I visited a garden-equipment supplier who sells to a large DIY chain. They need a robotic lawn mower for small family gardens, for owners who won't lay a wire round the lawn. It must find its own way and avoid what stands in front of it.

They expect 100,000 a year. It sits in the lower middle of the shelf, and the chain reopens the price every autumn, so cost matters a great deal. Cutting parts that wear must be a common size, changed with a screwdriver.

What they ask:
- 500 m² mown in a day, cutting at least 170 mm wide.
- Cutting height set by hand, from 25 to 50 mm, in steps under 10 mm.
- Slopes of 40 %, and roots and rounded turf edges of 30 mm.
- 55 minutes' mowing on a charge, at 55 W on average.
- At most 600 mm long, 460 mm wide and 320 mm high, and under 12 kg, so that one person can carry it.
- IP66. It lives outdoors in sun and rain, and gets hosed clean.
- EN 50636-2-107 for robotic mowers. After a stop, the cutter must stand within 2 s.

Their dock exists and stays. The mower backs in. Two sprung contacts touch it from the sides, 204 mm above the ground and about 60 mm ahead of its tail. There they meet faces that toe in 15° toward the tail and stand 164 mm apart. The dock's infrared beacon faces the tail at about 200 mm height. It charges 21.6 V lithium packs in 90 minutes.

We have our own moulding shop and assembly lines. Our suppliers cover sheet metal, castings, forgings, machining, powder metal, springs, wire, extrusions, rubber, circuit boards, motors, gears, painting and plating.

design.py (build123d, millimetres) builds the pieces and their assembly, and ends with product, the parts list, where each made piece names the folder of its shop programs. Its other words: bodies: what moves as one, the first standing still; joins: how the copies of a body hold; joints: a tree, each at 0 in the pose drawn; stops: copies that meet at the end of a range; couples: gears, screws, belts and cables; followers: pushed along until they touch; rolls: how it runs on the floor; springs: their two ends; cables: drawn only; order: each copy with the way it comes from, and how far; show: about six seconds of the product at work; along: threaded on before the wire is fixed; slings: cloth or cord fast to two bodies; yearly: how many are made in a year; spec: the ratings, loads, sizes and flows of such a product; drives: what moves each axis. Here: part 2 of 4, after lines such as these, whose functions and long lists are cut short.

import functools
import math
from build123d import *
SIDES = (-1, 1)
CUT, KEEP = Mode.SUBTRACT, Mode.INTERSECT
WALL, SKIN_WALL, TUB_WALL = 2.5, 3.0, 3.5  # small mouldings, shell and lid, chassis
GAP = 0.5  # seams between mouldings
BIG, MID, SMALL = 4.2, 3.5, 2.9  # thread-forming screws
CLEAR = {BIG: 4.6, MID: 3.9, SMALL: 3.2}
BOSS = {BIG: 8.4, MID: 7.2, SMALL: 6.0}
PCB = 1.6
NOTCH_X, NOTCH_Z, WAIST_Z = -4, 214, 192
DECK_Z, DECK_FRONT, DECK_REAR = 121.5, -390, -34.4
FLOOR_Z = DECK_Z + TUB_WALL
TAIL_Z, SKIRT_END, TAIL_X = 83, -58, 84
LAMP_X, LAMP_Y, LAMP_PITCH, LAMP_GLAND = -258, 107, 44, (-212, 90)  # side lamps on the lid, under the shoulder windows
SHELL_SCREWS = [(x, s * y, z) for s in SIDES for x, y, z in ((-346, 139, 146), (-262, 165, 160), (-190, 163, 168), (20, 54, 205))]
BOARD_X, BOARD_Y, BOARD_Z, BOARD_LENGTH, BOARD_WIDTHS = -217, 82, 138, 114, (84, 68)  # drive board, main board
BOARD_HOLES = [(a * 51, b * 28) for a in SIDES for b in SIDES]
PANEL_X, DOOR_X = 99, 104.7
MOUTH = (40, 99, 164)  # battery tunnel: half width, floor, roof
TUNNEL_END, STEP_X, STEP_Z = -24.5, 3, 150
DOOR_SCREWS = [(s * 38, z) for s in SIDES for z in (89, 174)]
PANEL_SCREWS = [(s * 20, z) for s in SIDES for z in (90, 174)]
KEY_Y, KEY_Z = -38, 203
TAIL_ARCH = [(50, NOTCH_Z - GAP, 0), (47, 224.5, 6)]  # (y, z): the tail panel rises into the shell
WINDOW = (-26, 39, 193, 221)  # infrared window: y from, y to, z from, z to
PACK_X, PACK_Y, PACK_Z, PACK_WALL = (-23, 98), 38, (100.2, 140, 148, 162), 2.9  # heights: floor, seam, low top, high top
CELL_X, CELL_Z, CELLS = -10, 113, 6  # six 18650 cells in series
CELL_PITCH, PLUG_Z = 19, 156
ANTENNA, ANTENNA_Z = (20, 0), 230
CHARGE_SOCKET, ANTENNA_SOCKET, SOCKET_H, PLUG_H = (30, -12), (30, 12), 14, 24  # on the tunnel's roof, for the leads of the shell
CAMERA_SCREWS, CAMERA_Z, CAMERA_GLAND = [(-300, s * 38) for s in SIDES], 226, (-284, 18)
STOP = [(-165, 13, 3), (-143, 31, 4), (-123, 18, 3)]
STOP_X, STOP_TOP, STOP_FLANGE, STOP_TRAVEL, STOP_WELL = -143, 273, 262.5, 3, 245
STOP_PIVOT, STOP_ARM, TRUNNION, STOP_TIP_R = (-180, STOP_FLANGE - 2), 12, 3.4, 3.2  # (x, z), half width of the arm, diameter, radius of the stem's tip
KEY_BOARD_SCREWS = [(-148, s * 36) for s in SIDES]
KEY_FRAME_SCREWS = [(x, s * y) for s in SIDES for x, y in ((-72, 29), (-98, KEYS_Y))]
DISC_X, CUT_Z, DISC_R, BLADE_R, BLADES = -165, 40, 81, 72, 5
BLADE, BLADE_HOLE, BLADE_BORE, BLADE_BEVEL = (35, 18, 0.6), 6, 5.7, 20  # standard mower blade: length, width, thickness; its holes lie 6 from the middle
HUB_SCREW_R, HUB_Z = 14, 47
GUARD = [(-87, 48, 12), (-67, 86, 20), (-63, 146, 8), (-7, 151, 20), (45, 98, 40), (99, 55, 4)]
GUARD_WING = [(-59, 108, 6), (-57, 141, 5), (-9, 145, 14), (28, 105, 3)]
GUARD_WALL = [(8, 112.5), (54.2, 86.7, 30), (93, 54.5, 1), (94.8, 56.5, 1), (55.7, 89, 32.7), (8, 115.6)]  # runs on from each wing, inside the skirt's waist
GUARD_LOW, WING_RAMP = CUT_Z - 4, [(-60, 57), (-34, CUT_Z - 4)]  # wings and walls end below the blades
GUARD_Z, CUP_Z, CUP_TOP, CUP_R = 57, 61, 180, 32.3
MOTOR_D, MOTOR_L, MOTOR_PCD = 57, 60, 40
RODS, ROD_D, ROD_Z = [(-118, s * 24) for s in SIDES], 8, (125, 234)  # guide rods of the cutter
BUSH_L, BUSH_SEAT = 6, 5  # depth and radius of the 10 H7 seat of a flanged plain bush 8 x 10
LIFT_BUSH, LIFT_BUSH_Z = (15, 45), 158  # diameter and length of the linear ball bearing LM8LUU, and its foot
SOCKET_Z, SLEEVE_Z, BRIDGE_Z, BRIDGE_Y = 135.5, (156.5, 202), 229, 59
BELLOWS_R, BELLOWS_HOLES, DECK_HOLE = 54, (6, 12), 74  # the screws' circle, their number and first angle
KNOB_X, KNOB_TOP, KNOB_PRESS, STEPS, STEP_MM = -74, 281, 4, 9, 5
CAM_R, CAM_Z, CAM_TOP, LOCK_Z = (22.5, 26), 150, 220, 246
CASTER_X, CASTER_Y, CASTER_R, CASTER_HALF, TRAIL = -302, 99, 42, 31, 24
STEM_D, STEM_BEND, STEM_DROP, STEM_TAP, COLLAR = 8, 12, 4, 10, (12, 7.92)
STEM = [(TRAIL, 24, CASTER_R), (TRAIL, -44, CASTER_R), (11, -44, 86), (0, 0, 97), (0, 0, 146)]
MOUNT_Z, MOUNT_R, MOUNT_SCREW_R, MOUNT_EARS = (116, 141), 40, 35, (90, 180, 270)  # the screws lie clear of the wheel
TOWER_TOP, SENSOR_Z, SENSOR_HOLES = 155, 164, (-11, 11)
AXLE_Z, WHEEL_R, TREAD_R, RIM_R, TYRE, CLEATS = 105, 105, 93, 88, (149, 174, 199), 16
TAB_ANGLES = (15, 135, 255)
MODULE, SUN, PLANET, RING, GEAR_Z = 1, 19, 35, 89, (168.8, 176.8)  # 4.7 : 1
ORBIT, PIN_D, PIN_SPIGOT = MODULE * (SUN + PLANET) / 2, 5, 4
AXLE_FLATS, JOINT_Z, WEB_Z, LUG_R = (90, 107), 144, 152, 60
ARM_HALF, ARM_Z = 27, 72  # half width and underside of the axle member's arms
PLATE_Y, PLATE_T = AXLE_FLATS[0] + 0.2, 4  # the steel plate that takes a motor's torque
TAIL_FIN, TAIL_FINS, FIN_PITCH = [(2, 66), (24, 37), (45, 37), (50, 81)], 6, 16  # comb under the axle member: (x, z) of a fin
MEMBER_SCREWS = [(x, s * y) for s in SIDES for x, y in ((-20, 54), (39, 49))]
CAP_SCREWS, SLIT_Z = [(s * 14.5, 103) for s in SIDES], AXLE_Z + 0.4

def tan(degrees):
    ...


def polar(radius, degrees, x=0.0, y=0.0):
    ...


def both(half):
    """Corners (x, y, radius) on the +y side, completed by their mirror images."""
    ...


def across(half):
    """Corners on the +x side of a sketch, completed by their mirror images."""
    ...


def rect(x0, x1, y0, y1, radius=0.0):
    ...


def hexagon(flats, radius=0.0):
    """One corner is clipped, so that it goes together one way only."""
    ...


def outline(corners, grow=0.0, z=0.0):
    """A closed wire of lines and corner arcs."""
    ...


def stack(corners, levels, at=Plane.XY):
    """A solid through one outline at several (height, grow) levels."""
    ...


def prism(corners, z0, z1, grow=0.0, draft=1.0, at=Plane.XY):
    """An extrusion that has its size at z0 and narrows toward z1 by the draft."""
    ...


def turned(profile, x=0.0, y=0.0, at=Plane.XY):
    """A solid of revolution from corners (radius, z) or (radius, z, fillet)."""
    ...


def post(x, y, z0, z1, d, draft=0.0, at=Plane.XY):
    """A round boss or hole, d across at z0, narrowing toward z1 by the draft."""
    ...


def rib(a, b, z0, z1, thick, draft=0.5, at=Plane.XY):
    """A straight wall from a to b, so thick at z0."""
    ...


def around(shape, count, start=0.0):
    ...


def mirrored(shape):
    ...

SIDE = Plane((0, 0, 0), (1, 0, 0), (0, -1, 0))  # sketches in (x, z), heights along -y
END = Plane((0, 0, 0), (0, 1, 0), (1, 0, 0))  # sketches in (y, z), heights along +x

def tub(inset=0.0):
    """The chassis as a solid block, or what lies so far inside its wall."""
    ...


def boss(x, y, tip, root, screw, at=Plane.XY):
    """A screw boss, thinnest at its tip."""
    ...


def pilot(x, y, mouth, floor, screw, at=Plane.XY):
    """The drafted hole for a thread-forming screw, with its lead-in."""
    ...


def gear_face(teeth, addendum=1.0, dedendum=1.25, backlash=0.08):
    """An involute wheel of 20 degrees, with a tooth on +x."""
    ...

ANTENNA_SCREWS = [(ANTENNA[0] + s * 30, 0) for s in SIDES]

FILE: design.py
def make_stop_button():
    """A lever on two trunnions, so that it can't cock. A magnet in its stem signals through the closed lid: 14 mT at the Hall switches at rest, 42 mT pressed."""
    with BuildPart() as button:
        add(stack(both(STOP), [(STOP_FLANGE - 1, 0), (STOP_TOP - 2, -0.2), (STOP_TOP, -2.2)]))
        add(prism(both(STOP), STOP_FLANGE - 2, STOP_FLANGE, 2))
        add(stack(both(STOP), [(STOP_FLANGE - 2, -2), (STOP_TOP - 3, -2.2), (STOP_TOP - 2, -3.2)]), mode=CUT)
        tip = STOP_WELL + STOP_TRAVEL
        add(turned([(2.55, tip), (STOP_TIP_R, tip), (3.8, tip + 0.6), (4.1, STOP_TOP - 1), (1.85, STOP_TOP - 1), (2.05, tip + 2), (2.55, tip + 2)], STOP_X))
        (px, pz), front = STOP_PIVOT, STOP[0][0]
        add([prism(rect(px - 2.2, front + 0.5, -STOP_ARM, STOP_ARM), pz, STOP_FLANGE), post(px, pz, -STOP_ARM - 4, STOP_ARM + 4, TRUNNION, at=SIDE)])
        add([rib((px, s * (STOP_ARM - 1.4)), (front + 1.7, s * (STOP_ARM - 1.4)), pz, pz - 4.5, 2, 1) for s in SIDES])
    return button.part


# ---------------------------------------------------------------- tail and battery
def tunnel(grow=0.0):
    """The battery's tunnel; it steps down toward the front, where the socket sits."""
    half, floor, roof = MOUTH
    mouth = PANEL_X + 1 if not grow else PANEL_X - 1
    return (prism(rect(-half, half, floor, roof, 5), mouth, STEP_X - grow, grow, 0.5, END)
            + prism(rect(-half + 0.8, half - 0.8, floor + 0.8, STEP_Z, 4.2), STEP_X + 6, TUNNEL_END - grow, grow, 0.5, END))


PANEL = across([(52.5, TAIL_Z - 2, 7), (60.5, 200, 0), (59.5, NOTCH_Z - GAP, 0), *TAIL_ARCH])
REED_OFFSET, REED_HOLES = 5, (-16, 16)  # the key's magnet faces one end of the reed, so that its flux runs along the blades
KEY_SENSOR = (KEY_Y + REED_OFFSET, KEY_Z - 2, 80)  # y, z and x of the switch that the key closes
KEY_DEPTH, KEY_NECK = 14, 2.7  # the socket; the finger's room behind the key's head
IR_AT, GASKET_HALF, GASKET_T, GASKET_SQUEEZE = (14, 202), 1.5, 3, 1


def make_tail_panel():
    """Closes the tail, and carries the battery tunnel and the key's socket."""
    y0, y1, z0, z1 = WINDOW
    with BuildPart() as panel:
        add(stack(PANEL, [(TAIL_X + 0.3, 0), (TAIL_X + 2, -0.03), (PANEL_X - 3, -2), (PANEL_X, -4.5)], END))
        add(stack(PANEL, [(TAIL_X, -WALL), (PANEL_X - 4, -4.2), (PANEL_X - WALL, -4.9)], END), mode=CUT)
        add(tunnel(WALL))
        add(tunnel(), mode=CUT)
        add([post(y, z, TAIL_X + 1.5, PANEL_X - 1, BOSS[MID], -0.5, END) for y, z in DOOR_SCREWS])
        add([pilot(y, z, PANEL_X, TAIL_X + 3.4, MID, END) for y, z in DOOR_SCREWS] + [post(y, z, PANEL_X - WALL, PANEL_X, CLEAR[MID], at=END) for y, z in PANEL_SCREWS],
            mode=CUT)
        add(prism(rect(-8, 8, PLUG_Z - 3, PLUG_Z + 3, 1), STEP_X - WALL, STEP_X, draft=0, at=END), mode=CUT)
        add(prism(seal_line(), PANEL_X - 0.8, PANEL_X, 1.9, 0, END), mode=CUT)  # rebate of the door's gasket
        # Key socket, and the bosses of its switch
        add(post(KEY_Y, KEY_Z - 2, PANEL_X - 1, KEY_SENSOR[2] + 3, 14.4, 1, END))
        add(post(KEY_Y, KEY_Z - 2, PANEL_X, PANEL_X - KEY_DEPTH, 10, 1, END), mode=CUT)
        for u in REED_HOLES:
            add(boss(KEY_SENSOR[0] + u, KEY_SENSOR[1], KEY_SENSOR[2], PANEL_X - 1, SMALL, END))
            add(pilot(KEY_SENSOR[0] + u, KEY_SENSOR[1], KEY_SENSOR[2], PANEL_X - WALL, SMALL, END), mode=CUT)
        # Window for the dock's infrared beacon, in a shallow rebate
        add(prism(rect(y0, y1, z0, z1 - 4, 3), PANEL_X - 1.2, PANEL_X, 0.15, 0, END), mode=CUT)
        add(post(*IR_AT, PANEL_X - WALL, PANEL_X, 7, at=END), mode=CUT)
    return panel.part


def make_tail_window():
    y0, y1, z0, z1 = WINDOW
    with BuildPart() as window:
        add(prism(rect(y0, y1, z0, z1 - 4, 3), PANEL_X - 1.1, PANEL_X + 0.4, draft=0, at=END))
    return window.part


def make_safety_key():
    """A soft plug with a magnet behind a lip in its tip. Three ribs, 0.2 tight, hold it with 20 N, and the air passes between them."""
    tip = -KEY_DEPTH
    with BuildPart() as key:
        add(stack(rect(-7, 7, -8, 8, 3), [(KEY_NECK, 0), (4.7, -0.1), (5.5, -0.9)]))
        add(turned([(2.75, tip), (4, tip), (4.45, tip + 0.8), (4.7, KEY_NECK + 0.5), (0, KEY_NECK + 0.5), (0, KEY_NECK), (1.9, KEY_NECK), (2, tip + 3.6),
                    (2.95, tip + 3.6), (2.95, tip + 0.6), (2.75, tip + 0.6)]))
        add(around(prism([(4, tip + 1), (5, tip + 3), (5.25, KEY_NECK + 0.5), (4, KEY_NECK + 0.5)], -0.6, 0.6, draft=0, at=SIDE), 3, 90))
    return key.part


def seal_line():
    half, floor, roof = MOUTH
    return rect(-half - 2.2, half + 2.2, floor - 2.2, roof + 2.2, 7)


def make_battery_door():
    line, face = rect(-46, 46, 83, 180.5, 6), DOOR_X - 2.2
    with BuildPart() as door:
        add(stack(line, [(PANEL_X, 0), (DOOR_X - 1, -0.2), (DOOR_X, -1.2)], END))
        add(prism(line, PANEL_X, face, -2.2, 2, END), mode=CUT)
        add(prism(seal_line(), PANEL_X - 0.8 + GASKET_T - GASKET_SQUEEZE, face + 1, 1, 0, END) - prism(seal_line(), PANEL_X, face + 2, -1, 0, END))
        add([rib((y, 108), (y, 154), PACK_X[1] + 0.2, face + 1, 1.5, -1, END) for y in (-24, 0, 24)])
        add([post(y, z, PANEL_X, face + 1, 9.6, at=END) for y, z in DOOR_SCREWS])
        add([post(y, z, PANEL_X + 2.4, DOOR_X, 7.2, at=END) for y, z in DOOR_SCREWS] + [post(y, z, PANEL_X, DOOR_X, CLEAR[MID], at=END) for y, z in DOOR_SCREWS],
            mode=CUT)
        # Field for the rating plate, and a finger groove
        add([prism(rect(-28, 28, 100, 150, 2), DOOR_X - 0.5, DOOR_X, draft=0, at=END), prism(rect(-22, 22, 157, 161, 1.9), DOOR_X - 0.9, DOOR_X, draft=0, at=END)],
            mode=CUT)
    return door.part


def make_door_gasket():
    """Closed-cell EPDM sponge (ASTM D1056 2A2), soft enough to leave the door flat. The door's rib squeezes it by a third."""
    with BuildPart() as gasket:
        add(prism(seal_line(), 0, GASKET_T, GASKET_HALF, 0))
        add(prism(seal_line(), 0, GASKET_T, -GASKET_HALF, 0), mode=CUT)
    return gasket.part


PACK = rect(*PACK_X, -PACK_Y, PACK_Y, 4)
CELL_XS = [CELL_X + CELL_PITCH * k for k in range(CELLS)]
LINK_XS = [x + CELL_PITCH / 2 for x in CELL_XS[:-1]]
PACK_LIP, PAD_Y = 1.4, 27  # the lap between case and lid; the foam pads
LINK_W, LINK_T, CELL_TAB = 8, 0.2, (-4, 16, 13)  # the end tabs: from, to, solder eye


def make_pack_case():
    """Room for two rows of cells; the 3.0 Ah pack fills the lower one."""
    floor, seam = PACK_Z[:2]
    with BuildPart() as case:
        add(stack(PACK, [(floor, -3), (floor + 2.5, -0.5), (seam, 0)]))
        add(stack(PACK, [(floor + PACK_WALL, -4), (floor + 3.9, -3.3), (seam, -PACK_WALL)]), mode=CUT)
        add(prism(PACK, seam, seam - 1.7, -PACK_LIP, 0), mode=CUT)  # rebate for the lid's tongue
        cradles = [rib((PACK_X[0] + 1.5, s * 22), (PACK_X[1] - 1.5, s * 22), floor + 1.8, CELL_Z - 4, 1.6) for s in SIDES]
        add([rib((x, s * 32.9), (x, s * 36.6), floor + 1.8, CELL_Z + 3, 1.6) for x in CELL_XS for s in SIDES])
        add((Compound(cradles) - [post(x, CELL_Z, -30, 30, 18.5, at=SIDE) for x in CELL_XS]).solids())
    return case.part


def make_pack_lid():
    _, seam, low, high = PACK_Z
    hump = rect(STEP_X + 1, PACK_X[1] - 3, 4 - PACK_Y, PACK_Y - 4, 3)
    with BuildPart() as lid:
        add(stack(PACK, [(seam, 0), (low - 1.5, -0.2), (low, -1.7)]))
        add(stack(hump, [(low - 1, 0), (high - 1.5, -0.3), (high, -1.8)]))
        add([prism(PACK, seam, low - PACK_WALL, -PACK_WALL, 2), prism(hump, low - 3, high - PACK_WALL, -PACK_WALL, 2)], mode=CUT)
        add(prism(PACK, seam + 0.5, seam - 1.5, -PACK_LIP - 0.1, 0) - prism(PACK, seam + 0.5, seam - 1.5, -PACK_WALL, 0))
        # Two ribs squeeze foam pads onto the cells; the leads pass through their notches
        clear = [prism([(-30, low - 1), (STEP_X + 2.2, low - 1), (STEP_X + 2.4, high), (-30, high)], -40, 40, draft=0, at=SIDE),
                 prism([(PACK_X[1] - 4.2, low - 1), (110, low - 1), (110, high), (PACK_X[1] - 4.4, high)], -40, 40, draft=0, at=SIDE),
                 *(prism(rect(x - 4.5, x + 4.5, -40, 40), CELL_Z, seam - 1) for x in LINK_XS)]
        add([rib((PACK_X[0] + 4.5, s * PAD_Y), (PACK_X[1] - 4.5, s * PAD_Y), CELL_Z + 10.5, high - 1, 1.4, -0.5) - clear for s in SIDES])
        add(prism(rect(-8, 8, PLUG_Z - 3, PLUG_Z + 3, 1), STEP_X, STEP_X + 5, draft=0, at=END), mode=CUT)
    return lid.part


def make_cell_link():
    with BuildPart() as link:
        with BuildSketch():
            RectangleRounded(CELL_PITCH + 9, LINK_W, 1)
        extrude(amount=LINK_T)
    return link.part


def make_cell_tab():
    low, high, eye = CELL_TAB
    with BuildPart() as tab:
        with BuildSketch():
            with Locations((0, (low + high) / 2)):
                RectangleRounded(LINK_W, high - low, 1)
            with Locations((0, eye)):
                Circle(1, mode=CUT)
        extrude(amount=LINK_T)
    return tab.part


# ---------------------------------------------------------------- rear axle
def axle_collar(inset, way):
    barrel = post(0, AXLE_Z, -92, -115, 50 - 2 * inset, at=SIDE)
    return barrel & prism(rect(-30, 30, 85, 113 - inset), AXLE_Z - way * bool(inset), AXLE_Z + way * 30, draft=1.5)


def axle_ribs(way, reach):
    """Ribs that bed the axle; in the lower half, two of them flank the torque plate."""
    inner, outer, end = PLATE_Y - 1.3, PLATE_Y + PLATE_T + 1.3, AXLE_FLATS[1] - 1.5
    flanks = [(inner, 26), (outer, 26)] if way < 0 else [(inner, 11)]
    cross = [rib((-half, y), (half, y), AXLE_Z, reach, 2, -0.5) for y, half in flanks] + [rib((-12, end), (12, end), AXLE_Z, reach, 2.6, -0.5)]
    return [*cross, rib((0, outer), (0, 112), AXLE_Z, reach, 2.4, -0.5)]


def axle_bed():
    """The axle's shank, as the clamp halves see it."""
    return [post(0, AXLE_Z, -80, -AXLE_FLATS[1], 2 * SHANK[0], at=SIDE), post(0, AXLE_Z, -AXLE_FLATS[1], -116, 15.4, at=SIDE)]


def torque_plate_outline():
    """About the axle's middle."""
    jaw, wall, floor = AXLE_ACROSS[0] / 2 + 0.08, ARM_HALF - TUB_WALL, ARM_Z + TUB_WALL + 1 - AXLE_Z
    half = [(wall - 6.5, floor, 2), (wall - 0.56, floor + 6.5, 2), (wall + 0.17, 8, 2), (jaw + 1, 8, 2), (jaw, 5.5, 2), (jaw, -SHANK[0] - 0.3, 2)]
    return across(half)


def make_torque_plate():
    """Its fork takes the axle's flats (120 MPa at 6 N m); its tapered edges seat in the axle member's arm, and pass the torque on at 12 MPa."""
    with BuildPart() as plate:
        add(prism(torque_plate_outline(), 0, PLATE_T, draft=0))
    return plate.part


@functools.cache
def member_body(inset=0.0):
    belly = prism([(-57, TAIL_Z + 4), (-50, 65, 14), (46, 65, 14), (52, TAIL_Z + 4)], -120, 120, -inset, 0, SIDE)
    tray = belly & prism(both([(-60, 86, 4), (56, 60, 4)]), TAIL_Z + bool(inset), 60, -inset, 3)
    arm = stack(rect(-ARM_HALF, ARM_HALF, 50, 103, 5), [(ARM_Z + inset, -8 - inset * 0.4), (80 + inset * 0.4, -0.6 - inset), (AXLE_Z + bool(inset), -inset)])
    arm += axle_collar(inset, -1)
    return (tray + arm + mirrored(arm)).solid()


def make_axle_member():
    """Ties both wheel axles to the chassis; its ends are the lower halves of their clamps."""
    with BuildPart() as member:
        add(member_body())
        side = prism([*TAIL_FIN, (TAIL_FIN[0][0], TAIL_FIN[-1][1])], -60, 60, draft=0, at=SIDE)  # the fins keep toes from the blades
        add([side & rib((0, y), (52, y), TAIL_Z, 35, 3.1, 0.6) for y in (FIN_PITCH * (k - (TAIL_FINS - 1) / 2) for k in range(TAIL_FINS))])
        add(member_body(TUB_WALL), mode=CUT)
        fittings = axle_ribs(-1, 60) + [post(x, y, AXLE_Z, 60, 13, -0.5) for x, y in CAP_SCREWS]
        fittings += [mirrored(f) for f in fittings] + [post(x, y, TAIL_Z, 60, 14, -1) for x, y in MEMBER_SCREWS]
        fittings += [rib((x, -80), (x, 80), TAIL_Z, 60, 2, -0.5) for x in (-35, 6)] + [rib((-60, y), (60, y), TAIL_Z, 60, 2, -0.5) for y in (-22, 22)]
        inside = member_body(TUB_WALL / 2)
        add([s for f in fittings for s in (inside & f).solids()])
        add(tub(-0.3) & prism(rect(-40, 40, -120, 120), TAIL_Z, AXLE_Z + 5, draft=0), mode=CUT)
        holes = axle_bed() + [post(x, y, AXLE_Z - 3.5, 60, 8.4, -0.5) for x, y in CAP_SCREWS] + [post(x, y, AXLE_Z, 95, CLEAR[BIG]) for x, y in CAP_SCREWS]
        add(holes + [mirrored(h) for h in holes], mode=CUT)
        add([post(x, y, TAIL_Z - 3, 60, 8.8, -1) for x, y in MEMBER_SCREWS] + [post(x, y, TAIL_Z, 75, CLEAR[BIG]) for x, y in MEMBER_SCREWS], mode=CUT)
        add([post(x, y, 60, 78, 10) for x, y, _ in SHELL_SCREWS if x > 0] + [post(x, 0, 60, 69, 6) for x in (-20, 24)], mode=CUT)
    return member.part


@functools.cache
def support_body(inset=0.0):
    block = stack(rect(-ARM_HALF, ARM_HALF, 60, 103, 5), [(AXLE_Z - bool(inset), -inset), (160 - inset * 0.4, -1.5 - inset), (167 - inset, -7 - inset * 0.4)])
    return (block + axle_collar(inset, 1)).solid()


def make_right_support():
    """Upper half of an axle's clamp; two screws across the slit draw it onto the axle."""
    with BuildPart() as support:
        add(support_body())
        add(support_body(WALL), mode=CUT)
        inside = support_body(WALL / 2)
        add([s for f in axle_ribs(1, 170) + [post(x, y, AXLE_Z, 170, 7.6, -0.9) for x, y in CAP_SCREWS] for s in (inside & f).solids()])
        add([tub(-0.4), prism(rect(-40, 40, 50, 120), AXLE_Z - 1, SLIT_Z, draft=0)], mode=CUT)
        add(axle_bed() + [pilot(x, y, SLIT_Z, AXLE_Z + 14, BIG) for x, y in CAP_SCREWS], mode=CUT)
    return support.part


def make_left_support():
    with BuildPart() as support:
        add(make_right_support())
        mirror(about=Plane.XZ, mode=Mode.REPLACE)
    return support.part


# ---------------------------------------------------------------- geared hub motor
# The turning outer rings of the 6002 and the 608 are pressed into their housings. Their standing inner rings slide onto the axle by hand, g6,
#   and the closed case holds them between two shoulders. The rotor's thin 6800s bear no press: they are set in retaining compound,
#   with 0.02 of play on the axle, and in a 19 F7 seat once the rotor is pressed onto the sun gear.
G6, BOND = 0.005, 0.01  # what those seats are under their radius
SHANK = (7, 84, 112)  # radius, from, to: thinner than the seal's lip, which passes clear of the flats and up a ramp onto its track
AXLE = [(7.5 - G6, 114), (7.5 - G6, 130), (9.5, 130), (9.5, 140), (8.015, 140), (8.015, 153), (6.25, 153), (6.25, 154), (5 - BOND, 154), (5 - BOND, 182.7),
        (4 - G6, 182.7), (4 - G6, 190)]
AXLE_BORE, CABLE_EXIT, EXIT_D = (7, 138), 135, 6  # the motor's cable runs in through the bore
CARRIER_Z, AXLE_ACROSS = (177, 182), (11, 8)  # across the flats for clamp and carrier
SPIGOT, GLAND = 51.48, 2
COVER_BORES, COVER_LEVELS = (13, 15.99), (114, 121, 130)  # radii for seal (26 H8) and bearing; mouth, shoulder, inner end
COVER_LIP = (9.5, 115.4)  # radius and top of the shoulder that the seal stops on; it also keeps grit from the seal
CASE_SEATS = [(51.5, 149), (50, 167, 177), (10.995, 183, 190)]  # radius, from, to: for the cover, the ring gear, the end bearing
RING_D, RING_Z, RING_LUG = 100.08, (168, 177), 4
TOOTH_LEAD = 0.8  # the ends of the planets' teeth are chamfered, and find sun and ring
SUN_HUB, SUN_BORE, SUN_SEAT, SUN_SEAT_R = 12.52, 5.3, (154, 164), 9.515


def make_axle():
    (bore, depth), (r, start, end) = AXLE_BORE, SHANK
    with BuildPart() as axle:
        add(turned([(bore / 2, start), (r - 0.5, start), (r, start + 0.5), (r, end), *AXLE[:-1], (AXLE[-1][0], 189.5), (3.5, 190), (0, 190), (0, depth + bore / 2 / tan(59)),
                    (bore / 2, depth)]))
        add([prism(rect(s * width / 2, s * 9, -9, 9), *span, draft=0) for s in SIDES for width, span in zip(AXLE_ACROSS, (AXLE_FLATS, (CARRIER_Z[0], 183)))], mode=CUT)
        add(post(0, CABLE_EXIT, 0, 10, EXIT_D, at=END), mode=CUT)
    return axle.part


def lugs(count, start, z0, z1, draft):
    return around(prism([(51.5, -7), (LUG_R + 5.5, -4.5, 4), (LUG_R + 5.5, 4.5, 4), (51.5, 7)], z0, z1, draft=draft), count, start)


def make_hub_cover(stock=0.0):
    """Carries the inner bearing and the shaft seal. With stock, it is the casting."""
    (seal, seat), (mouth, floor, top), joint = COVER_BORES, COVER_LEVELS, JOINT_Z + stock
    with BuildPart() as cover:
        lip, stop = COVER_LIP
        add(turned([(lip, mouth), (19.5, mouth, 1), (20.5, 122.5, 2), (50, 134.5, 3), (54.3, 141), (54.5, joint), (SPIGOT + stock * 1.3, joint),
                    (SPIGOT + stock * 0.8, JOINT_Z + 3.5), (SPIGOT - 0.5 + stock * 1.6, JOINT_Z + 4), (48.5, JOINT_Z + 4), (48, 137.2, 2), (20.5, 126, 1), (20, top),
                    (seat + 0.5 - stock * 1.6, top),
                    (seat - stock * 0.6, top - 0.5), (seat - stock * 1.6, floor + stock), (seal + 0.4 - stock * 1.7, floor + stock),
                    (seal - stock * 0.75, floor - 0.7), (seal - stock * 1.5, stop + stock), (lip + 0.1, stop + stock)]))
        add(lugs(4, 45, joint, 141, 2))
        if not stock:
            with Locations((0, 0, JOINT_Z)), PolarLocations(LUG_R, 4, 45):
                Hole(4.5 / 2, 5)
    return cover.part


def make_hub_case(stock=0.0):
    """Turns with the wheel; it carries the ring gear and the end bearing. With stock, it is the casting."""
    (r1, end1), (r2, start2, end2), (r3, start3, end3) = CASE_SEATS
    with BuildPart() as case:
        add(turned([(r1 - stock * 0.6, JOINT_Z - stock), (55, JOINT_Z - stock), (54.8, WEB_Z), (54.4, WEB_Z), (53.5, 179.5, 2), (47, 187.5, 3), (15.5, 187.5, 1),
                    (15, 193.5, 1.5), (0, 193.5),
                    (0, 191), (8.3, 191), (8.5, end3 - stock), (r3 - stock * 1.6, end3 - stock), (r3 - stock * 0.7, start3 + 0.5), (r3 + 0.5 - stock * 1.6, start3),
                    (15, start3), (15.5, 184.5),
                    (45.5, 184.5, 2), (47.5, end2 - stock), (r2 - stock * 1.6, end2 - stock), (r2 - stock * 0.6, start2), (50.3, start2 - 0.5), (50.9, end1 + 0.5),
                    (r1 - stock * 1.2, end1)]))
        add(lugs(8, 0, JOINT_Z - stock, WEB_Z, 2))
        add(around(prism(rect(44, 49.1, -RING_LUG - 0.3, RING_LUG + 0.3, 1), end2 - 1, end2 + 2.6, draft=2), 3, 60), mode=CUT)  # pockets of the ring gear's lugs
        if not stock:
            add(turned([(r1 - 0.5, JOINT_Z), (r1 + GLAND, JOINT_Z), (r1, JOINT_Z + GLAND), (r1 - 0.5, JOINT_Z + GLAND)]), mode=CUT)  # gland of the O-ring
            with Locations((0, 0, WEB_Z)), PolarLocations(LUG_R, 8):
                Hole(4 / 2, 9)  # M4
    return case.part


def make_sun_gear(stock=0.0):
    """Sun wheel and rotor hub in one; it runs on the axle in two bearings."""
    (start, end), seat, hub = SUN_SEAT, SUN_SEAT_R - stock, SUN_HUB + stock
    with BuildPart() as sun:
        add(turned([(seat, start), (hub, start), (hub, end + 2.5), (SUN_BORE, end + 2.5), (SUN_BORE, end + 0.6), (7.9, end + 0.6), (8, end), (seat, end)]))
        extrude(Pos(0, 0, end + 2.5) * gear_face(SUN), amount=10, dir=(0, 0, 1))
        add(post(0, 0, start, end + 16, 2 * SUN_BORE), mode=CUT)
    return sun.part


def make_planet_gear():
    width = GEAR_Z[1] - GEAR_Z[0]
    with BuildPart() as planet:
        extrude(gear_face(PLANET, backlash=0.14), amount=width, dir=(0, 0, 1))
        tip = MODULE * (PLANET / 2 + 1) + 0.1
        add(turned([(0, 0), (tip - 1.6, 0), (tip, TOOTH_LEAD), (tip, width - TOOTH_LEAD), (tip - 1.6, width), (0, width)]), mode=KEEP)
        add([turned([(5.5, z), (13.5, z), (13.2, z + way * 2.5), (5.8, z + way * 2.5)]) for z, way in ((0, 1), (width, -1))] + [post(0, 0, 0, width, PIN_D + 0.2)],
            mode=CUT)
    return planet.part


def ring_teeth(more=0.0):
    return gear_face(RING, 1.25 + more, 0.9 - more, -0.08 - 2 * more)


def make_ring_gear():
    """Pressed into the case with retaining compound, which keeps it home when the warm aluminium lets go; three lugs carry the torque."""
    (low, high), r = RING_Z, RING_D / 2
    with BuildPart() as ring:
        add(turned([(0, low), (r, low), (r, high), (0, high)]))
        extrude(Pos(0, 0, low) * ring_teeth(), amount=high - low, dir=(0, 0, 1), mode=CUT)
        add(around(prism(rect(46.3, 48.7, -RING_LUG, RING_LUG, 0.8), high, high + 2, draft=6), 3, 60))
    return ring.part


def make_carrier():
    """Stands still on the axle's flats and holds the three planet pins."""
    with BuildPart() as carrier:
        with BuildSketch(Plane.XY.offset(CARRIER_Z[0])):
            Circle(15)
            with PolarLocations(ORBIT / 2, 3):
                SlotCenterToCenter(ORBIT, 13)
            fillet([v for v in vertices() if abs(math.hypot(v.X, v.Y) - 15) < 0.01 and abs(v.Y) > 0.1], 4)
            with PolarLocations(ORBIT, 3):
                Circle((PIN_SPIGOT + 0.02) / 2, mode=CUT)
        extrude(amount=CARRIER_Z[1] - CARRIER_Z[0])
        add(post(0, 0, 170, 190, 9.94) & prism(rect(-3.99, 3.99, -6, 6), 170, 190, draft=0), mode=CUT)
    return carrier.part


PIN_SHOULDER = GEAR_Z[1] - GEAR_Z[0] + 0.4
PIN_L = PIN_SHOULDER + CARRIER_Z[1] - CARRIER_Z[0]
PIN_HEAD = [(PIN_SPIGOT / 2, -PIN_SHOULDER), (PIN_D / 2, -PIN_SHOULDER), (PIN_D / 2, 0), (4, 0), (4, 1.2), (3.7, 1.5), (0, 1.5)]
PIN_BLANK = [(0, -PIN_L - 1.5), (1.6, -PIN_L - 1.5), (PIN_SPIGOT / 2, -PIN_L - 1), *PIN_HEAD]


def make_planet_pin():
    """Its shoulder stands on the carrier and leaves the planet 0.4 of end float; its end is riveted over."""
    with BuildPart() as pin:
        add(turned([(0, -PIN_L - 0.8), (2.45, -PIN_L - 0.8), (2.75, -PIN_L - 0.3), (2.75, -PIN_L), (PIN_SPIGOT / 2, -PIN_L), *PIN_HEAD]))
    return pin.part


def make_stator():
    with BuildPart() as stator:
        add(turned([(8, 140), (12, 140), (12, 145), (20, 145), (20, 142), (27, 142), (27, 156), (20, 156), (20, 148), (12, 148), (12, 153), (8, 153)]))
        add(around(prism(rect(26, 38, -2, 2), 142, 156, draft=0) & post(0, 0, 142, 156, 76), 18))
        add(around(prism(rect(-3.9, 3.9, 139, 159, 3), 26.5, 35.5, draft=0, at=END), 18))
    return stator.part


def make_rotor():
    with BuildPart() as rotor:
        add(turned([(12.5, 158), (15, 158), (15, 161), (42, 161), (42, 141.5), (44.5, 141.5), (44.5, 163, 1), (12.5, 163)]))
        add(around(prism(rect(38.6, 42.2, -4.8, 4.8), 142, 156, draft=0), 20))
        with Locations((0, 0, 163)), PolarLocations(28, 6):
            Hole(6, 2)
    return rotor.part


# ---------------------------------------------------------------- drive wheel
DRUM_Z, COVER_Z, TAB_R, SNAP_Z = (150, 196), 196, 71, 178


def rim_drum():
    return [(RIM_R, DRUM_Z[0]), (RIM_R - 0.5, DRUM_Z[1])]


def make_wheel_rim():
    (r0, z0), (r1, z1) = rim_drum()
    with BuildPart() as rim:
        add(turned([(54.7, WEB_Z), (r0 - 2.9, WEB_Z), (r0 - 2.8, z0), (r0, z0), (r1, z1), (r1 - 2.2, z1), (r0 - 3.2, WEB_Z + 3), (54.7, WEB_Z + 3)]))
        spoke = prism([(57, WEB_Z + 2), (86, WEB_Z + 2), (86, z1 - 1), (80, z1 - 1), (57, WEB_Z + 14)], -2, 2, draft=0, at=SIDE) & rib((50, 0), (90, 0), WEB_Z, z1, 2.2)
        add([spoke.rotate(Axis.Z, a + b) for a in TAB_ANGLES for b in (25, 60, 95)])
        # Three towers whose windows the trim ring's hooks catch in
        tower = rect(TAB_R - 6, TAB_R + 6.5, -8.5, 8.5, 2)
        add([prism(tower, WEB_Z + 2, SNAP_Z + 2.5).rotate(Axis.Z, a) for a in TAB_ANGLES])
        add([s.rotate(Axis.Z, a) for a in TAB_ANGLES for s in (prism(tower, WEB_Z, SNAP_Z, -2.2),
                prism(rect(TAB_R - 0.35, TAB_R + 3, -5.3, 5.3), SNAP_Z - 1, SNAP_Z + 3, draft=0))], mode=CUT)
        with Locations((0, 0, WEB_Z + 3)), PolarLocations(LUG_R, 4):
            Hole(4.5 / 2, 3)
    return rim.part


def make_tyre():
    """Moulded over the rim: a thin tread with two staggered rows of cleats."""
    inner, middle, outer = TYRE
    (r0, z0), (r1, z1) = rim_drum()
    with BuildPart() as tyre:
        add(turned([(r0, z0), (r0 + 3, z0), (TREAD_R, middle), (TREAD_R - 0.8, outer, 1.5), (r1 + 0.8, outer), (r1 + 0.8, z1), (r1, z1)]))
        cleat = [(TREAD_R - 3, -3.2), (WHEEL_R, -1.8, 1), (WHEEL_R, 1.8, 1), (TREAD_R - 3, 3.2)]
        add(around(prism(cleat, middle, outer - 1, draft=1), CLEATS, 270))
        add(around(prism([(r - 1.5 * (r > TREAD_R), *rest) for r, *rest in cleat], middle, z0 + 0.5, draft=1.5), CLEATS, 270 + 180 / CLEATS))
    return tyre.part


def make_wheel_cover():
    with BuildPart() as cover:
        add(turned([(0, 197.6), (31, 197), (33.5, 194.4), (37, 194.4), (38.5, 195.6), (40.5, 195.6), (43, 191.5), (80, COVER_Z), (87, COVER_Z), (87, COVER_Z + 2),
                    (80, COVER_Z + 2),
                    (44.2, 193.7), (41.6, 197.6, 1), (37.8, 197.6, 1), (36.2, 196.4), (34.5, 196.4), (32, 199, 2), (0, 199.6)]))
        add([prism(rect(TAB_R - 1, TAB_R + 2.6, -5.3, 5.3), 190, 200, draft=0).rotate(Axis.Z, a) for a in TAB_ANGLES], mode=CUT)
    return cover.part


def make_trim_ring():
    """Holds the wheel cover; its three tabs carry snap hooks."""
    top = COVER_Z + 5
    with BuildPart() as ring:
        add(turned([(81, COVER_Z + 2), (88, COVER_Z + 2), (87.9, top - 1), (87, top), (81.6, top), (81, top - 0.6)]))
        tab = prism([(TAB_R, -6, 1), (83, -10.5), (83, 10.5), (TAB_R, 6, 1)], COVER_Z + 2, top, draft=2)
        hook = prism([(TAB_R, COVER_Z + 2), (TAB_R + 2.2, COVER_Z + 2), (TAB_R + 1.8, SNAP_Z - 3.5), (TAB_R + 0.3, SNAP_Z - 3.5), (TAB_R - 1, SNAP_Z - 0.8),
                      (TAB_R - 1, SNAP_Z - 0.25), (TAB_R - 0.25, SNAP_Z - 0.25)],
                     -6, 6, draft=0, at=SIDE) & prism(rect(60, 80, -5, 5), COVER_Z + 2, SNAP_Z - 4)
        add([s.rotate(Axis.Z, a) for a in TAB_ANGLES for s in (tab, hook)])
    return ring.part


# ---------------------------------------------------------------- caster
def make_caster_stem():
    with BuildPart() as stem:
        with BuildLine() as path:
            FilletPolyline(*STEM, radius=STEM_BEND)
        with BuildSketch(Plane(STEM[0], z_dir=(0, -1, 0))):
            Circle(STEM_D / 2)
        sweep(path=path.line)
        hole = turned([(0, 0), (2, 0), (2, STEM_TAP), (1.65, STEM_TAP), (1.65, STEM_TAP + 1.5), (0, STEM_TAP + 2.5)])  # M4
        add([Plane(STEM[0], z_dir=(0, -1, 0)) * hole, Plane(STEM[-1], z_dir=(0, 0, -1)) * hole], mode=CUT)
    return stem.part


def make_stem_collar():
    outside, bore = (d / 2 for d in COLLAR)
    with BuildPart() as collar:
        add(turned([(bore, 0.3), (bore + 0.15, 0.3), (bore + 0.45, 0), (outside, 0), (outside, 5.5), (outside - 0.2, 5.5), (outside - 0.7, 6), (bore, 6)]))
    return collar.part


CASTER_SEAT = (19, 24)  # the wheel's bearings, from its middle
CASTER_FLOAT = 1  # end play between collar and washer, for the wheel's nylon swells when wet


def make_caster_half():
    """Two of these, welded rim to rim, make one ball wheel."""
    r, (seat, mouth) = CASTER_R, CASTER_SEAT
    with BuildPart() as half:
        with BuildSketch(Plane.XZ):
            Circle(r)
            Rectangle(r, CASTER_HALF, align=Align.MIN, mode=KEEP)
        revolve(axis=Axis.Z)
        grooves = around(rib((24, 0), (45, 0), 0, CASTER_HALF, 1.6, -1), 14)
        add((Compound(grooves) - Solid.make_sphere(r - 0.9)).solids(), mode=CUT)
        room = Solid.make_sphere(r - 3) & post(0, 0, 0, CASTER_HALF - 3, 2 * r)
        add(room - [post(0, 0, 0, CASTER_HALF, 19, -3.5), *around(rib((8, 0), (r, 0), 0, CASTER_HALF, 1.8, -0.5), 6)], mode=CUT)
        # Tongues and rebates, a quarter turn each, locate the halves on each other
        lap = lambda r0, r1, z0, z1, angle: Solid.revolve(Plane.XZ.location * Face(outline(rect(r0, r1, z0, z1))), angle, Axis.Z)
        add(around(lap(r - 2.9, r - 1.9, -1.5, 0.5, 80), 2, 5))
        add(around(lap(r - 3.2, r - 1.8, 0, 1.7, 86), 2, -88), mode=CUT)
        add(turned([(0, 0), (6.6, 0), (6.8, seat), (7.95, seat), (7.95, mouth), (8.3, mouth + 0.5), (8.5, CASTER_HALF), (0, CASTER_HALF)]), mode=CUT)
    return half.part


def make_caster_mount():
    z0, z1 = MOUNT_Z
    with BuildPart() as mount:
        add(turned([(BUSH_SEAT, z0), (7.8, z0), (8, DECK_Z - 3), (MOUNT_R - 0.1, DECK_Z - 3), (MOUNT_R, DECK_Z), (8, DECK_Z), (7.6, z1), (BUSH_SEAT, z1),
                    (BUSH_SEAT, z1 - BUSH_L), (4.7, z1 - BUSH_L),
                    (4.45, z0 + BUSH_L), (BUSH_SEAT, z0 + BUSH_L)]))
        add(around(rib((6.5, 0), (21, 0), DECK_Z - 1, z1 - 1, 2) & post(0, 0, DECK_Z - 1, z1, 39.2, 10), 6))
        add([post(*polar(MOUNT_SCREW_R, a), DECK_Z, DECK_Z - 3, CLEAR[MID]) for a in MOUNT_EARS], mode=CUT)
        add(around(post(17, 0, DECK_Z, DECK_Z - 3, 4.5), 3, 30), mode=CUT)  # drains of the tower
    return mount.part


# ---------------------------------------------------------------- cutter
def make_blade():
    length, width, thick = BLADE
    with BuildPart() as blade:
        with BuildSketch():
            RectangleRounded(length, width, 0.4)
            with GridLocations(2 * BLADE_HOLE, 0, 2, 1):
                Circle(BLADE_BORE / 2, mode=CUT)
        extrude(amount=thick)
        add([prism([(s * width / 2, 0), (s * width / 2, 1), (s * (width / 2 - 1 / tan(BLADE_BEVEL)), 1)], -20, 20, draft=0, at=END) for s in SIDES], mode=CUT)
    return blade.part


BLADE_PLACES = [360 * k / BLADES for k in range(BLADES)]
BLADE_SEAT = CUT_Z + 0.9


def make_disc():
    low = CUT_Z - 1.5
    with BuildPart() as disc:
        add(turned([(7.1, HUB_Z - 3), (24, HUB_Z - 3, 2), (32, low, 3), (DISC_R - 0.3, low, 2), (DISC_R, low + 8), (DISC_R - 2.6, low + 8), (DISC_R - 2.9, low + 3, 1),
                    (33.2, low + 3, 1),
                    (25.2, HUB_Z, 2), (7.1, HUB_Z)]))
        # Each blade swings all round in a recess, on a brass insert
        pad = post(BLADE_R, 0, low + 2, BLADE_SEAT + 2.6, 60, 5) & post(0, 0, low, low + 8, 2 * DISC_R - 2)
        add(around(pad, BLADES) + around(post(BLADE_R, 0, BLADE_SEAT + 1, BLADE_SEAT + 9, 10, 1), BLADES) + around(rib((30, 0), (DISC_R - 1.5, 0), low + 2, low + 7, 1.8),
                BLADES, 180 / BLADES))
        add(around(post(BLADE_R, 0, low - 1, BLADE_SEAT, 55, 5), BLADES) + around(post(BLADE_R, 0, BLADE_SEAT, BLADE_SEAT + 7.5, 5), BLADES), mode=CUT)
        with Locations((0, 0, HUB_Z)), PolarLocations(HUB_SCREW_R, 3):
            Hole(4.4 / 2, 3)
    return disc.part


SHAFT_END, SHAFT_FLAT, HUB_TOP, HUB_RADII = 42, 3, 60, (7, 19, 10)  # spigot, flange, neck

HUB_SCREWS = [polar(HUB_SCREW_R, 120 * k) for k in range(3)]


def make_disc_hub(tapped=True):
    """Keyed to the flat of the motor's shaft, and drawn against its shoulder; its neck runs in the guard as a labyrinth."""
    (spigot, flange, neck), low = HUB_RADII, SHAFT_END - 0.5
    with BuildPart() as hub:
        add(turned([(0, low), (spigot, low), (spigot, HUB_Z), (flange, HUB_Z), (flange, HUB_Z + 6), (neck, HUB_Z + 6), (neck, HUB_TOP), (0, HUB_TOP)]))
        add(post(0, 0, low, HUB_TOP, 8.06) & prism(rect(-5, SHAFT_FLAT + 0.03, -5, 5), low, HUB_TOP, draft=0), mode=CUT)
        if tapped:
            with Locations([(x, y, HUB_Z + 6) for x, y in HUB_SCREWS]):
                Hole(4 / 2, 6)  # M4
    return hub.part


MOTOR_SCREWS = [polar(MOTOR_PCD / 2, 45 + 90 * k) for k in range(4)]
GUARD_PINS, GUARD_PIN_R = [(0, s * 16) for s in SIDES], 1.5  # they locate the guard on the motor cup


def make_guard():
    """Floats with the disc: its wings ride up over a bump on their ramps. They and their walls keep hands and feet from the blades."""
    with BuildPart() as guard:
        add(prism(both(GUARD), GUARD_Z, GUARD_Z + 7, 0.2, 2))
        wings = [GUARD_WING, [(x, -y, r) for x, y, r in GUARD_WING]]
        ramp = lambda inset: prism([*WING_RAMP, (WING_RAMP[1][0], 20), (-90, 20), (-90, WING_RAMP[0][1])], -160, 160, inset, 0, SIDE)
        wall = prism(GUARD_WALL, GUARD_Z + 1, GUARD_LOW, draft=0.8)
        add([*(prism(w, GUARD_Z + 1, GUARD_LOW, 0, 12) - ramp(0) for w in wings), wall, mirrored(wall)])
        add([prism(both(GUARD), GUARD_Z + WALL, GUARD_Z + 8, -WALL, -2), *(prism(w, GUARD_Z + 3, GUARD_LOW + WALL, -2.1, 12) - ramp(WALL) for w in wings)], mode=CUT)
        add([rib(polar(44, a), polar(r, a), GUARD_Z + 2, GUARD_Z + 6.5, 1.8) for a,
             r in ((0, 97), (50, 98), (90, 104), (130, 103), (180, 85), (230, 103), (270, 104), (310, 98))])
        add([post(x, y, GUARD_Z + 2, CUP_Z, 8) for x, y in MOTOR_SCREWS])
        add([turned([(0, GUARD_Z + 2), (GUARD_PIN_R, GUARD_Z + 2), (GUARD_PIN_R - 0.05, CUP_Z + 1.5), (GUARD_PIN_R - 0.7, CUP_Z + 2.5), (0, CUP_Z + 2.5)], *p)
             for p in GUARD_PINS])
        add([post(0, 0, GUARD_Z, CUP_Z, 22), *(post(x, y, GUARD_Z, CUP_Z, 4.5) for x, y in MOTOR_SCREWS)], mode=CUT)
    return guard.part


FOLLOWER_X = KNOB_X - 18 - DISC_X


def make_motor_cup():
    """Carries the cutting motor; its tongue rests on the height cam, so that it can float upward.
    A linear ball bearing on the left rod takes every tilting load, and can't lock. The right rod only keeps it from turning, in a slot that forgives the pitch."""
    (low, high), rods = SLEEVE_Z, [(x - DISC_X, y) for x, y in RODS]
    with BuildPart() as cup:
        add(post(0, 0, CUP_Z, CUP_TOP, 2 * CUP_R, -0.7))
        add([turned([(0, low), (9.9, low), (10.3, CUP_TOP), (10.05, high), (0, high)], *rods[0]), post(*rods[1], CUP_TOP, low, 16, 0.7)])
        add([rib(a, p, CUP_TOP, low, 3) for p in rods for a in ((15, math.copysign(26, p[1])), (30, math.copysign(6, p[1])))] + [rib(*rods, CUP_TOP, CUP_TOP - 16, 3)])
        add(prism(across([(2, CUP_TOP), (1.6, CAM_Z + 0.1, 1.55)]), 30, FOLLOWER_X + 1, draft=0, at=END) & prism(rect(20, FOLLOWER_X, -9, 9), CUP_TOP, 140))
        add(post(0, 0, CUP_Z + 3, CUP_TOP, 2 * CUP_R - 5.6, -0.7), mode=CUT)
        add([post(0, 0, CUP_Z, CUP_Z + 3, 22.1), *(post(x, y, CUP_Z, CUP_Z + 3, 4.5) for x, y in MOTOR_SCREWS)], mode=CUT)
        add([post(*p, CUP_Z, CUP_Z + 3, 2 * GUARD_PIN_R + 0.3) for p in GUARD_PINS], mode=CUT)
        add(turned(rect(24, 26.1, CUP_Z + 3 - 1.15, CUP_Z + 3)), mode=CUT)  # groove of the motor's O-ring, outside its screws
        # The bearing stops on a shoulder, between six ribs that are 0.08 tight
        r = LIFT_BUSH[0] / 2
        seat = turned([(0, low), (5, low), (5, LIFT_BUSH_Z), (r + 0.1, LIFT_BUSH_Z), (r + 0.5, high), (0, high)])
        grips = around(prism([(r - 0.04, LIFT_BUSH_Z), (r + 1, LIFT_BUSH_Z), (r + 1, high - 0.5), (r - 0.04, high - 3)], -0.7, 0.7, draft=0, at=SIDE), 6)
        add([Pos(*rods[0]) * (seat - grips), Pos(*rods[1]) * prism(rect(-4.1, 4.1, -4.9, 4.9, 4), CUP_TOP, low, draft=-0.7)], mode=CUT)
    return cup.part


def make_guide_rod():
    with BuildPart() as rod:
        Cylinder(ROD_D / 2, ROD_Z[1] - ROD_Z[0], align=(Align.CENTER, Align.CENTER, Align.MIN))
        chamfer(rod.edges().filter_by(GeomType.CIRCLE), 0.5)
    return rod.part


def make_rod_bridge():
    """Ties the tops of the guide rods and ends the cutter's float; the lid takes its two pins and holds it down."""
    y, top = RODS[1][1], ROD_Z[1] - BRIDGE_Z
    with BuildPart() as bridge:
        add([post(0, s * y, 0, top + 2, 14, 1) for s in SIDES] + [prism(rect(-5, 5, -BRIDGE_Y - 3.4, BRIDGE_Y + 3.4, 2), 0, 3),
                rib((0, -BRIDGE_Y), (0, BRIDGE_Y), 2, top + 1.5, 2.6, 1)])
        add([turned([(0, 2), (3.2, 2), (3.1, top + 2), (2.35, top + 2), (2.28, top + 7), (1.4, top + 8), (0, top + 8)], 0, s * BRIDGE_Y) for s in SIDES])
        add([turned([(0, 0), (4.4, 0), (3.96, 0.6), (3.96, top), (0, top)], 0, s * y) for s in SIDES], mode=CUT)
    return bridge.part


FOLDS = [(43.5 if k % 2 == 0 else 35, 65.5 + 5 * k) for k in range(11)]  # (radius, height)


def make_bellows():
    """Seals the moving cup to the deck. Its thin, deep folds take 3 N at either end of the lift; the cutter weighs 11.5 N."""
    wall = 1.3
    with BuildPart() as bellows:
        z0, z1 = GUARD_Z + WALL, DECK_Z
        add(turned([(25, z0), (37.5, z0), *((r + wall, z) for r, z in FOLDS), (39 + wall, z1 - 2), (50, z1 - 2), (50, z1), (38.5, z1), (38.5, z1 - 2),
                    *((r - 0.5, z) for r, z in reversed(FOLDS)), (36.6, z0 + 1.8), (25, z0 + 1.8)]))
    return bellows.part


def make_bellows_ring():
    """A channel, deep enough to keep nine tenths of the flange's 0.4 squeeze between two screws."""
    land, web, low = DECK_Z - 1.6, DECK_Z - 4.4, DECK_Z - 12
    with BuildPart() as ring:
        add(turned([(47.2, low), (49.3, low), (49.5, web), (58, web), (58.2, low), (60.3, low), (60.5, land), (60.5, DECK_Z), (50.6, DECK_Z), (50.6, land), (47, land)]))
        with Locations((0, 0, DECK_Z)), PolarLocations(BELLOWS_R, *BELLOWS_HOLES):
            Hole(CLEAR[MID] / 2, 5)
    return ring.part


# ---------------------------------------------------------------- height knob
CAM_LEAD, CAM_HEX, HEX_TOP, CAM_POST = STEPS * STEP_MM, 10, 238, 14  # half the angle of the stop post comes last
CAM_STOPS = (-161.5, 162.8)  # where the post meets the tongue; the nine steps run from -160 to 160


def make_height_cam():
    """A drum whose rim climbs 45 mm a turn. The cup's tongue rides on it, and meets a post just past the first and the last step."""
    (r0, r1), top = CAM_R, CAM_Z + CAM_LEAD / 2 + 8
    with BuildPart() as cam:
        add(turned([(r0 - 0.2, FLOOR_Z + 2), (r1 + 0.3, FLOOR_Z + 2), (r1 - 0.25, top), (r0 + 0.35, top)]))
        rails = [Edge.make_helix(CAM_LEAD, CAM_LEAD / 2, r, center=(0, 0, CAM_Z - CAM_LEAD / 2)) for r in (r0 - 2, r1 + 2)]
        above = Solid.extrude(Face.make_surface_from_curves(*rails), (0, 0, 60))
        stop = prism([polar(r, s * CAM_POST) for r, s in ((15, 1), (15, -1), (35, -1), (35, 1))], FLOOR_Z + 1, top + 1, draft=0.6)
        add(above - stop, mode=CUT)
        add(Pos(0, 0, CAM_LEAD / 2) * above.rotate(Axis.Z, 180) - stop, mode=CUT)
        add(turned([(10, FLOOR_Z), (r1 + 0.33, FLOOR_Z), (r1 + 0.3, FLOOR_Z + 2), (r0 - 0.2, FLOOR_Z + 2.4), (12.8, FLOOR_Z + 2.4), (11.8, CAM_TOP), (0, CAM_TOP),
                    (0, CAM_TOP - 2.6), (9.1, CAM_TOP - 2.6)]))
        add(stack(hexagon(CAM_HEX, 0.8), [(CAM_TOP - 1, 0), (HEX_TOP - 1, -0.16), (HEX_TOP, -0.7)]))
        add(post(0, 0, HEX_TOP, CAM_TOP, 5, 1), mode=CUT)
    return cam.part


def make_lock_wheel():
    """Slides on the cam's hexagon, 5 of which still guide it while the lid is off; the spring lifts its nine notches onto the lid's ribs."""
    foot = CAM_TOP + KNOB_PRESS + 0.5
    with BuildPart() as wheel:
        add(turned([(0, foot), (7.9, foot), (8.1, LOCK_Z - 3), (18, LOCK_Z - 3), (18, LOCK_Z), (7.05, LOCK_Z), (6.88, 263.5), (6.4, 264), (0, 264)]))
        add(prism(hexagon(8, 0.6), 263, 270, draft=0.5))
        add([prism(hexagon(CAM_HEX, 0.8), foot, HEX_TOP + KNOB_PRESS, 0.15, 0.5), post(0, 0, 240, 260.8, 9.2, 0.7), pilot(0, 0, 270, 262, SMALL)], mode=CUT)
        add(around(prism(rect(12.8, 19, -1.45, 1.45), LOCK_Z - 4, LOCK_Z + 1, draft=0), STEPS), mode=CUT)
    return wheel.part


def make_knob():
    top = KNOB_TOP - 1
    with BuildPart() as knob:
        add(turned([(13.8, 261), (15.7, 261), (16, 267.5), (20, 268.5), (19.8, top - 1), (18.8, top), (17, top), (16.95, top - 1.5), (16.85, 271.5), (15.3, 271.5),
                    (15.2, top - 1.5), (4.4, top - 1.5), (4.2, 272.2), (1.6, 272.2), (1.6, 270), (0.1, 270), (0.1, 264.5),
                    (6.4, 264.5), (6.7, top - 4), (13.5, top - 4)]))
        add([prism(hexagon(8, 0.6), 264.5, 270, 0.1, 0.5), post(0, 0, 264, 273, CLEAR[SMALL])], mode=CUT)
        add(around(post(20.4, 0, 268, top, 2.4, -0.5), 24, 7.5), mode=CUT)  # grip flutes
    return knob.part


def make_knob_cap():
    with BuildPart() as cap:
        add(turned([(0, KNOB_TOP - 2.4), (16.9, KNOB_TOP - 2.4), (16.9, KNOB_TOP - 0.9), (12, KNOB_TOP - 0.3), (0, KNOB_TOP)]))
        add(rib((-15, 0), (-9, 0), KNOB_TOP - 1.1, KNOB_TOP, 1.2, 0), mode=CUT)  # pointer
    return cap.part


# ---------------------------------------------------------------- circuit boards
def bare_board(corners, holes, d=3.2):
    with BuildPart() as board:
        add(prism(corners, 0, PCB, draft=0))
        add([post(x, y, 0, PCB, d) for x, y in holes], mode=CUT)
    return board.part


DRIVE_BOARD, MAIN_BOARD = (rect(-BOARD_LENGTH / 2, BOARD_LENGTH / 2, -width / 2, width / 2, 3) for width in BOARD_WIDTHS)
KEY_BOARD = both([(-156, 54, 4), (-50, 54, 14), (-50, 21, 2), (-96, 21, 10)])
SENSOR_BOARD = rect(-15, 15, -10, 10, 2)
# Middles of the sockets, on their boards
DRIVE_SOCKETS = {"battery": (49, 11.5), "left wheel": (27, 35), "cutter": (-4.5, 35), "right wheel": (-32, 35), "link": (-48.5, 37), "charge": (43, -36),
                 "console": (52, -13), "key": (46, -13), "left lift": (-52, -10), "right lift": (-52, 8), "left lamp": (-8, -38), "right lamp": (3, -38)}
MAIN_SOCKETS = {"speaker": (-42, -28), "camera": (-29, -28), "link": (-12, -29), "beacon": (20, -28), "satellite": (47, 9)}
KEY_SOCKET, SENSOR_SOCKET = (-135, -40), (0, -3.6)
VISION, VISION_H = (-2, 6, 36), 3  # middle and size of the vision module, and its height
FINS, SINK_H = 8, 16


def make_drive_board():
    return bare_board(DRIVE_BOARD, BOARD_HOLES)


def make_main_board():
    return bare_board(MAIN_BOARD, BOARD_HOLES)


def make_key_board():
    return bare_board(KEY_BOARD, KEY_BOARD_SCREWS + KEY_FRAME_SCREWS)


def make_sensor_board():
    return bare_board(SENSOR_BOARD, [(u, 0) for u in SENSOR_HOLES])


def sink_section():
    half, pitch = VISION[2] / 2, (VISION[2] - 1.6) / (FINS - 1)
    fins = [p for x in (half - 0.8 - pitch * k for k in range(FINS)) for p in ((x + 0.8, 3), (x + 0.55, SINK_H), (x - 0.55, SINK_H), (x - 0.8, 3))]
    return [(-half, 0), (half, 0), *fins]


def make_heat_sink():
    with BuildPart() as sink:
        with BuildSketch(END):
            Polygon(*sink_section(), align=None)
        extrude(amount=VISION[2] / 2, both=True)
    return sink.part


# ---------------------------------------------------------------- bought parts
def pan_screw(d, length, head, high, point):
    with BuildPart() as screw:
        add(turned([(0, -length), (0.1 * d if point else 0.39 * d, -length), (d / 2, -length + (0.8 if point else 0.12) * d), (d / 2, 0), (head / 2, 0),
                    (head / 2, 0.55 * high), (0.32 * head, high), (0, high)]))
        add([prism(rect(-a * d, a * d, -b * d, b * d), high, 0.5 * high, draft=0) for a, b in ((0.5, 0.1), (0.1, 0.5))], mode=CUT)
    return screw.part


def make_tapping_screw(d, length):
    return pan_screw(d, length, 1.9 * d, 0.83 * d, True)


def make_machine_screw(length):
    return pan_screw(4, length, 8, 3.1, False)


def make_blade_screw():
    with BuildPart() as screw:
        add(turned([(0, -7), (1.6, -7), (2, -6.5), (2, -1), (2.7, -1), (2.7, 0), (4.75, 0), (4.75, 0.8), (2.5, 2), (0, 2)]))
        add([prism(rect(-a, a, -b, b), 2, 0.8, draft=0) for a, b in ((2, 0.4), (0.4, 2))], mode=CUT)
    return screw.part


def make_ring(bore, outside, z0, z1):
    with BuildPart() as ring:
        add(turned([(bore / 2, z0), (outside / 2, z0), (outside / 2, z1), (bore / 2, z1)]))
    return ring.part


def make_bearing(bore, outside, width):
    """Inner and outer ring."""
    split = bore + 0.32 * (outside - bore)
    return make_ring(bore, split, 0, width), make_ring(split + 0.1, outside, 0, width)


def make_sealed_bearing(bore, outside, width):
    """Inner ring with its row of balls, and outer ring with its race."""
    split, row = (bore + 0.32 * (outside - bore)) / 2, 0.2 * width
    race = lambda gap: [(split + gap, 0), (split + gap, width / 2 - row - gap), (split + row + gap, width / 2 - row - gap), (split + row + gap, width / 2 + row + gap),
                        (split + gap, width / 2 + row + gap), (split + gap, width)]
    return make_turned([(bore / 2, width), (bore / 2, 0), *race(0)]), make_turned([(outside / 2, width), (outside / 2, 0), *race(0.05)])


def make_o_ring(bore, cord):
    with BuildPart() as ring:
        Torus((bore + cord) / 2, cord / 2)
    return ring.part


def make_turned(profile):
    with BuildPart() as part:
        add(turned(profile))
    return part.part


def make_cutter_motor():
    """Case of the brushless motor; the face has four M4 holes on a 40 circle."""
    z = CUP_Z + 3
    with BuildPart() as case:
        add(turned([(5.05, z - 2.5), (11, z - 2.5), (11, z), (MOTOR_D / 2, z, 1), (MOTOR_D / 2, z + MOTOR_L, 3), (12, z + MOTOR_L), (11, z + MOTOR_L + 3),
                    (0, z + MOTOR_L + 3), (0, z + MOTOR_L - 2),
                    (4.05, z + MOTOR_L - 2), (4.05, z + 48), (14.5, z + 48), (14.5, z + 12), (5.05, z + 12)]))
        add([post(x, y, z, z + 8, 4) for x, y in MOTOR_SCREWS], mode=CUT)
    return case.part


def make_cutter_rotor():
    z = CUP_Z + 3
    with BuildPart() as rotor:
        add(turned([(2, SHAFT_END), (3.6, SHAFT_END), (4, SHAFT_END + 0.4), (4, HUB_TOP), (5, HUB_TOP), (5, z + 12.1), (14, z + 12.1), (14, z + 47.9),
                    (4, z + 47.9), (4, z + MOTOR_L - 3), (0, z + MOTOR_L - 3), (0, SHAFT_END + 11), (2, SHAFT_END + 11)]))
        add(prism(rect(SHAFT_FLAT, 5, -5, 5), SHAFT_END, HUB_TOP, draft=0), mode=CUT)
    return rotor.part


def make_camera():
    """Stereo camera with its fill lamp, on an aluminium carrier."""
    with BuildPart() as camera:
        add(prism(rect(-41, 41, 222.5, 239, 2), -325, -313, draft=0, at=END))
        add([post(s * 30, 230.5, -325, -332, 13, at=END) for s in SIDES] + [prism(rect(-11, 11, 235, 239, 1), -325, -332, draft=0, at=END)])
        add([prism(rect(-315, x + 5, y - 4, y + 4, 2), CAMERA_Z, CAMERA_Z + 1.5, draft=0) for x, y in CAMERA_SCREWS])
        add([post(x, y, CAMERA_Z, CAMERA_Z + 2, CLEAR[SMALL]) for x, y in CAMERA_SCREWS], mode=CUT)
    return camera.part


def make_antenna():
    """Ceramic patch and amplifier, potted in a flanged case."""
    with BuildPart() as antenna:
        add(prism(rect(-35, 35, -26, 26, 10), 0, -PCB, draft=0))
        add(prism(rect(-23, 23, -23, 23, 6), -5, 6, draft=0))
        add([post(x - ANTENNA[0], y, 0, -PCB, CLEAR[SMALL]) for x, y in ANTENNA_SCREWS], mode=CUT)
    return antenna.part


def make_key_switch():
    """Reed switch, potted in a flanged case."""
    with BuildPart() as switch:
        add([prism(rect(-20, 20, -6, 6, 2), 0, PCB, draft=0), prism(rect(-7, 7, -6, 6, 1), 0, 6, draft=0)])
        add([post(u, 0, 0, PCB, CLEAR[SMALL]) for u in REED_HOLES], mode=CUT)
    return switch.part


def make_side_lamp():
    """A row of green and red LEDs, potted in a bar with a flange."""
    with BuildPart() as lamp:
        add([prism(rect(-62, 62, -4, 11, 2), 0, PCB, draft=0), prism(rect(-60, 60, 4, 10.5, 2), 0, 6, draft=0)])
        add([post(u * LAMP_PITCH / 2, 0, 0, PCB, CLEAR[SMALL]) for u in SIDES], mode=CUT)
    return lamp.part


def make_grommet(hole, cable, depth):
    """Slit to its bore, so that it goes over a lead that has its plug on; its hole squeezes the slit shut."""
    r = hole / 2
    return make_turned([(cable / 2, -depth), (r - 0.3, -depth), (r + 0.3, 1 - depth), (r + 0.3, 0), (r + 2, 0), (r + 2, 1.5), (cable / 2, 1.5)])


def make_connector(width):
    """Socket and plug of a sealed connector; a flat keys them."""
    section = lambda grow: post(0, 0, 0, PLUG_H, width + 2 * grow) & prism(rect(-width, width / 2 - 1.5 + grow, -width, width), 0, PLUG_H, draft=0)
    nose = section(0) & post(0, 0, 6, PLUG_H, 2 * width)
    with BuildPart() as socket:
        add([post(0, 0, 0, SOCKET_H, width + 4), prism(rect(-width, width, -width / 2 - 2.5, width / 2 + 2.5, 2), 0, 5, draft=0)])
        add(nose, mode=CUT)
    with BuildPart() as plug:
        add([nose, post(0, 0, SOCKET_H + 0.5, PLUG_H, width + 3)])
    return socket.part, plug.part
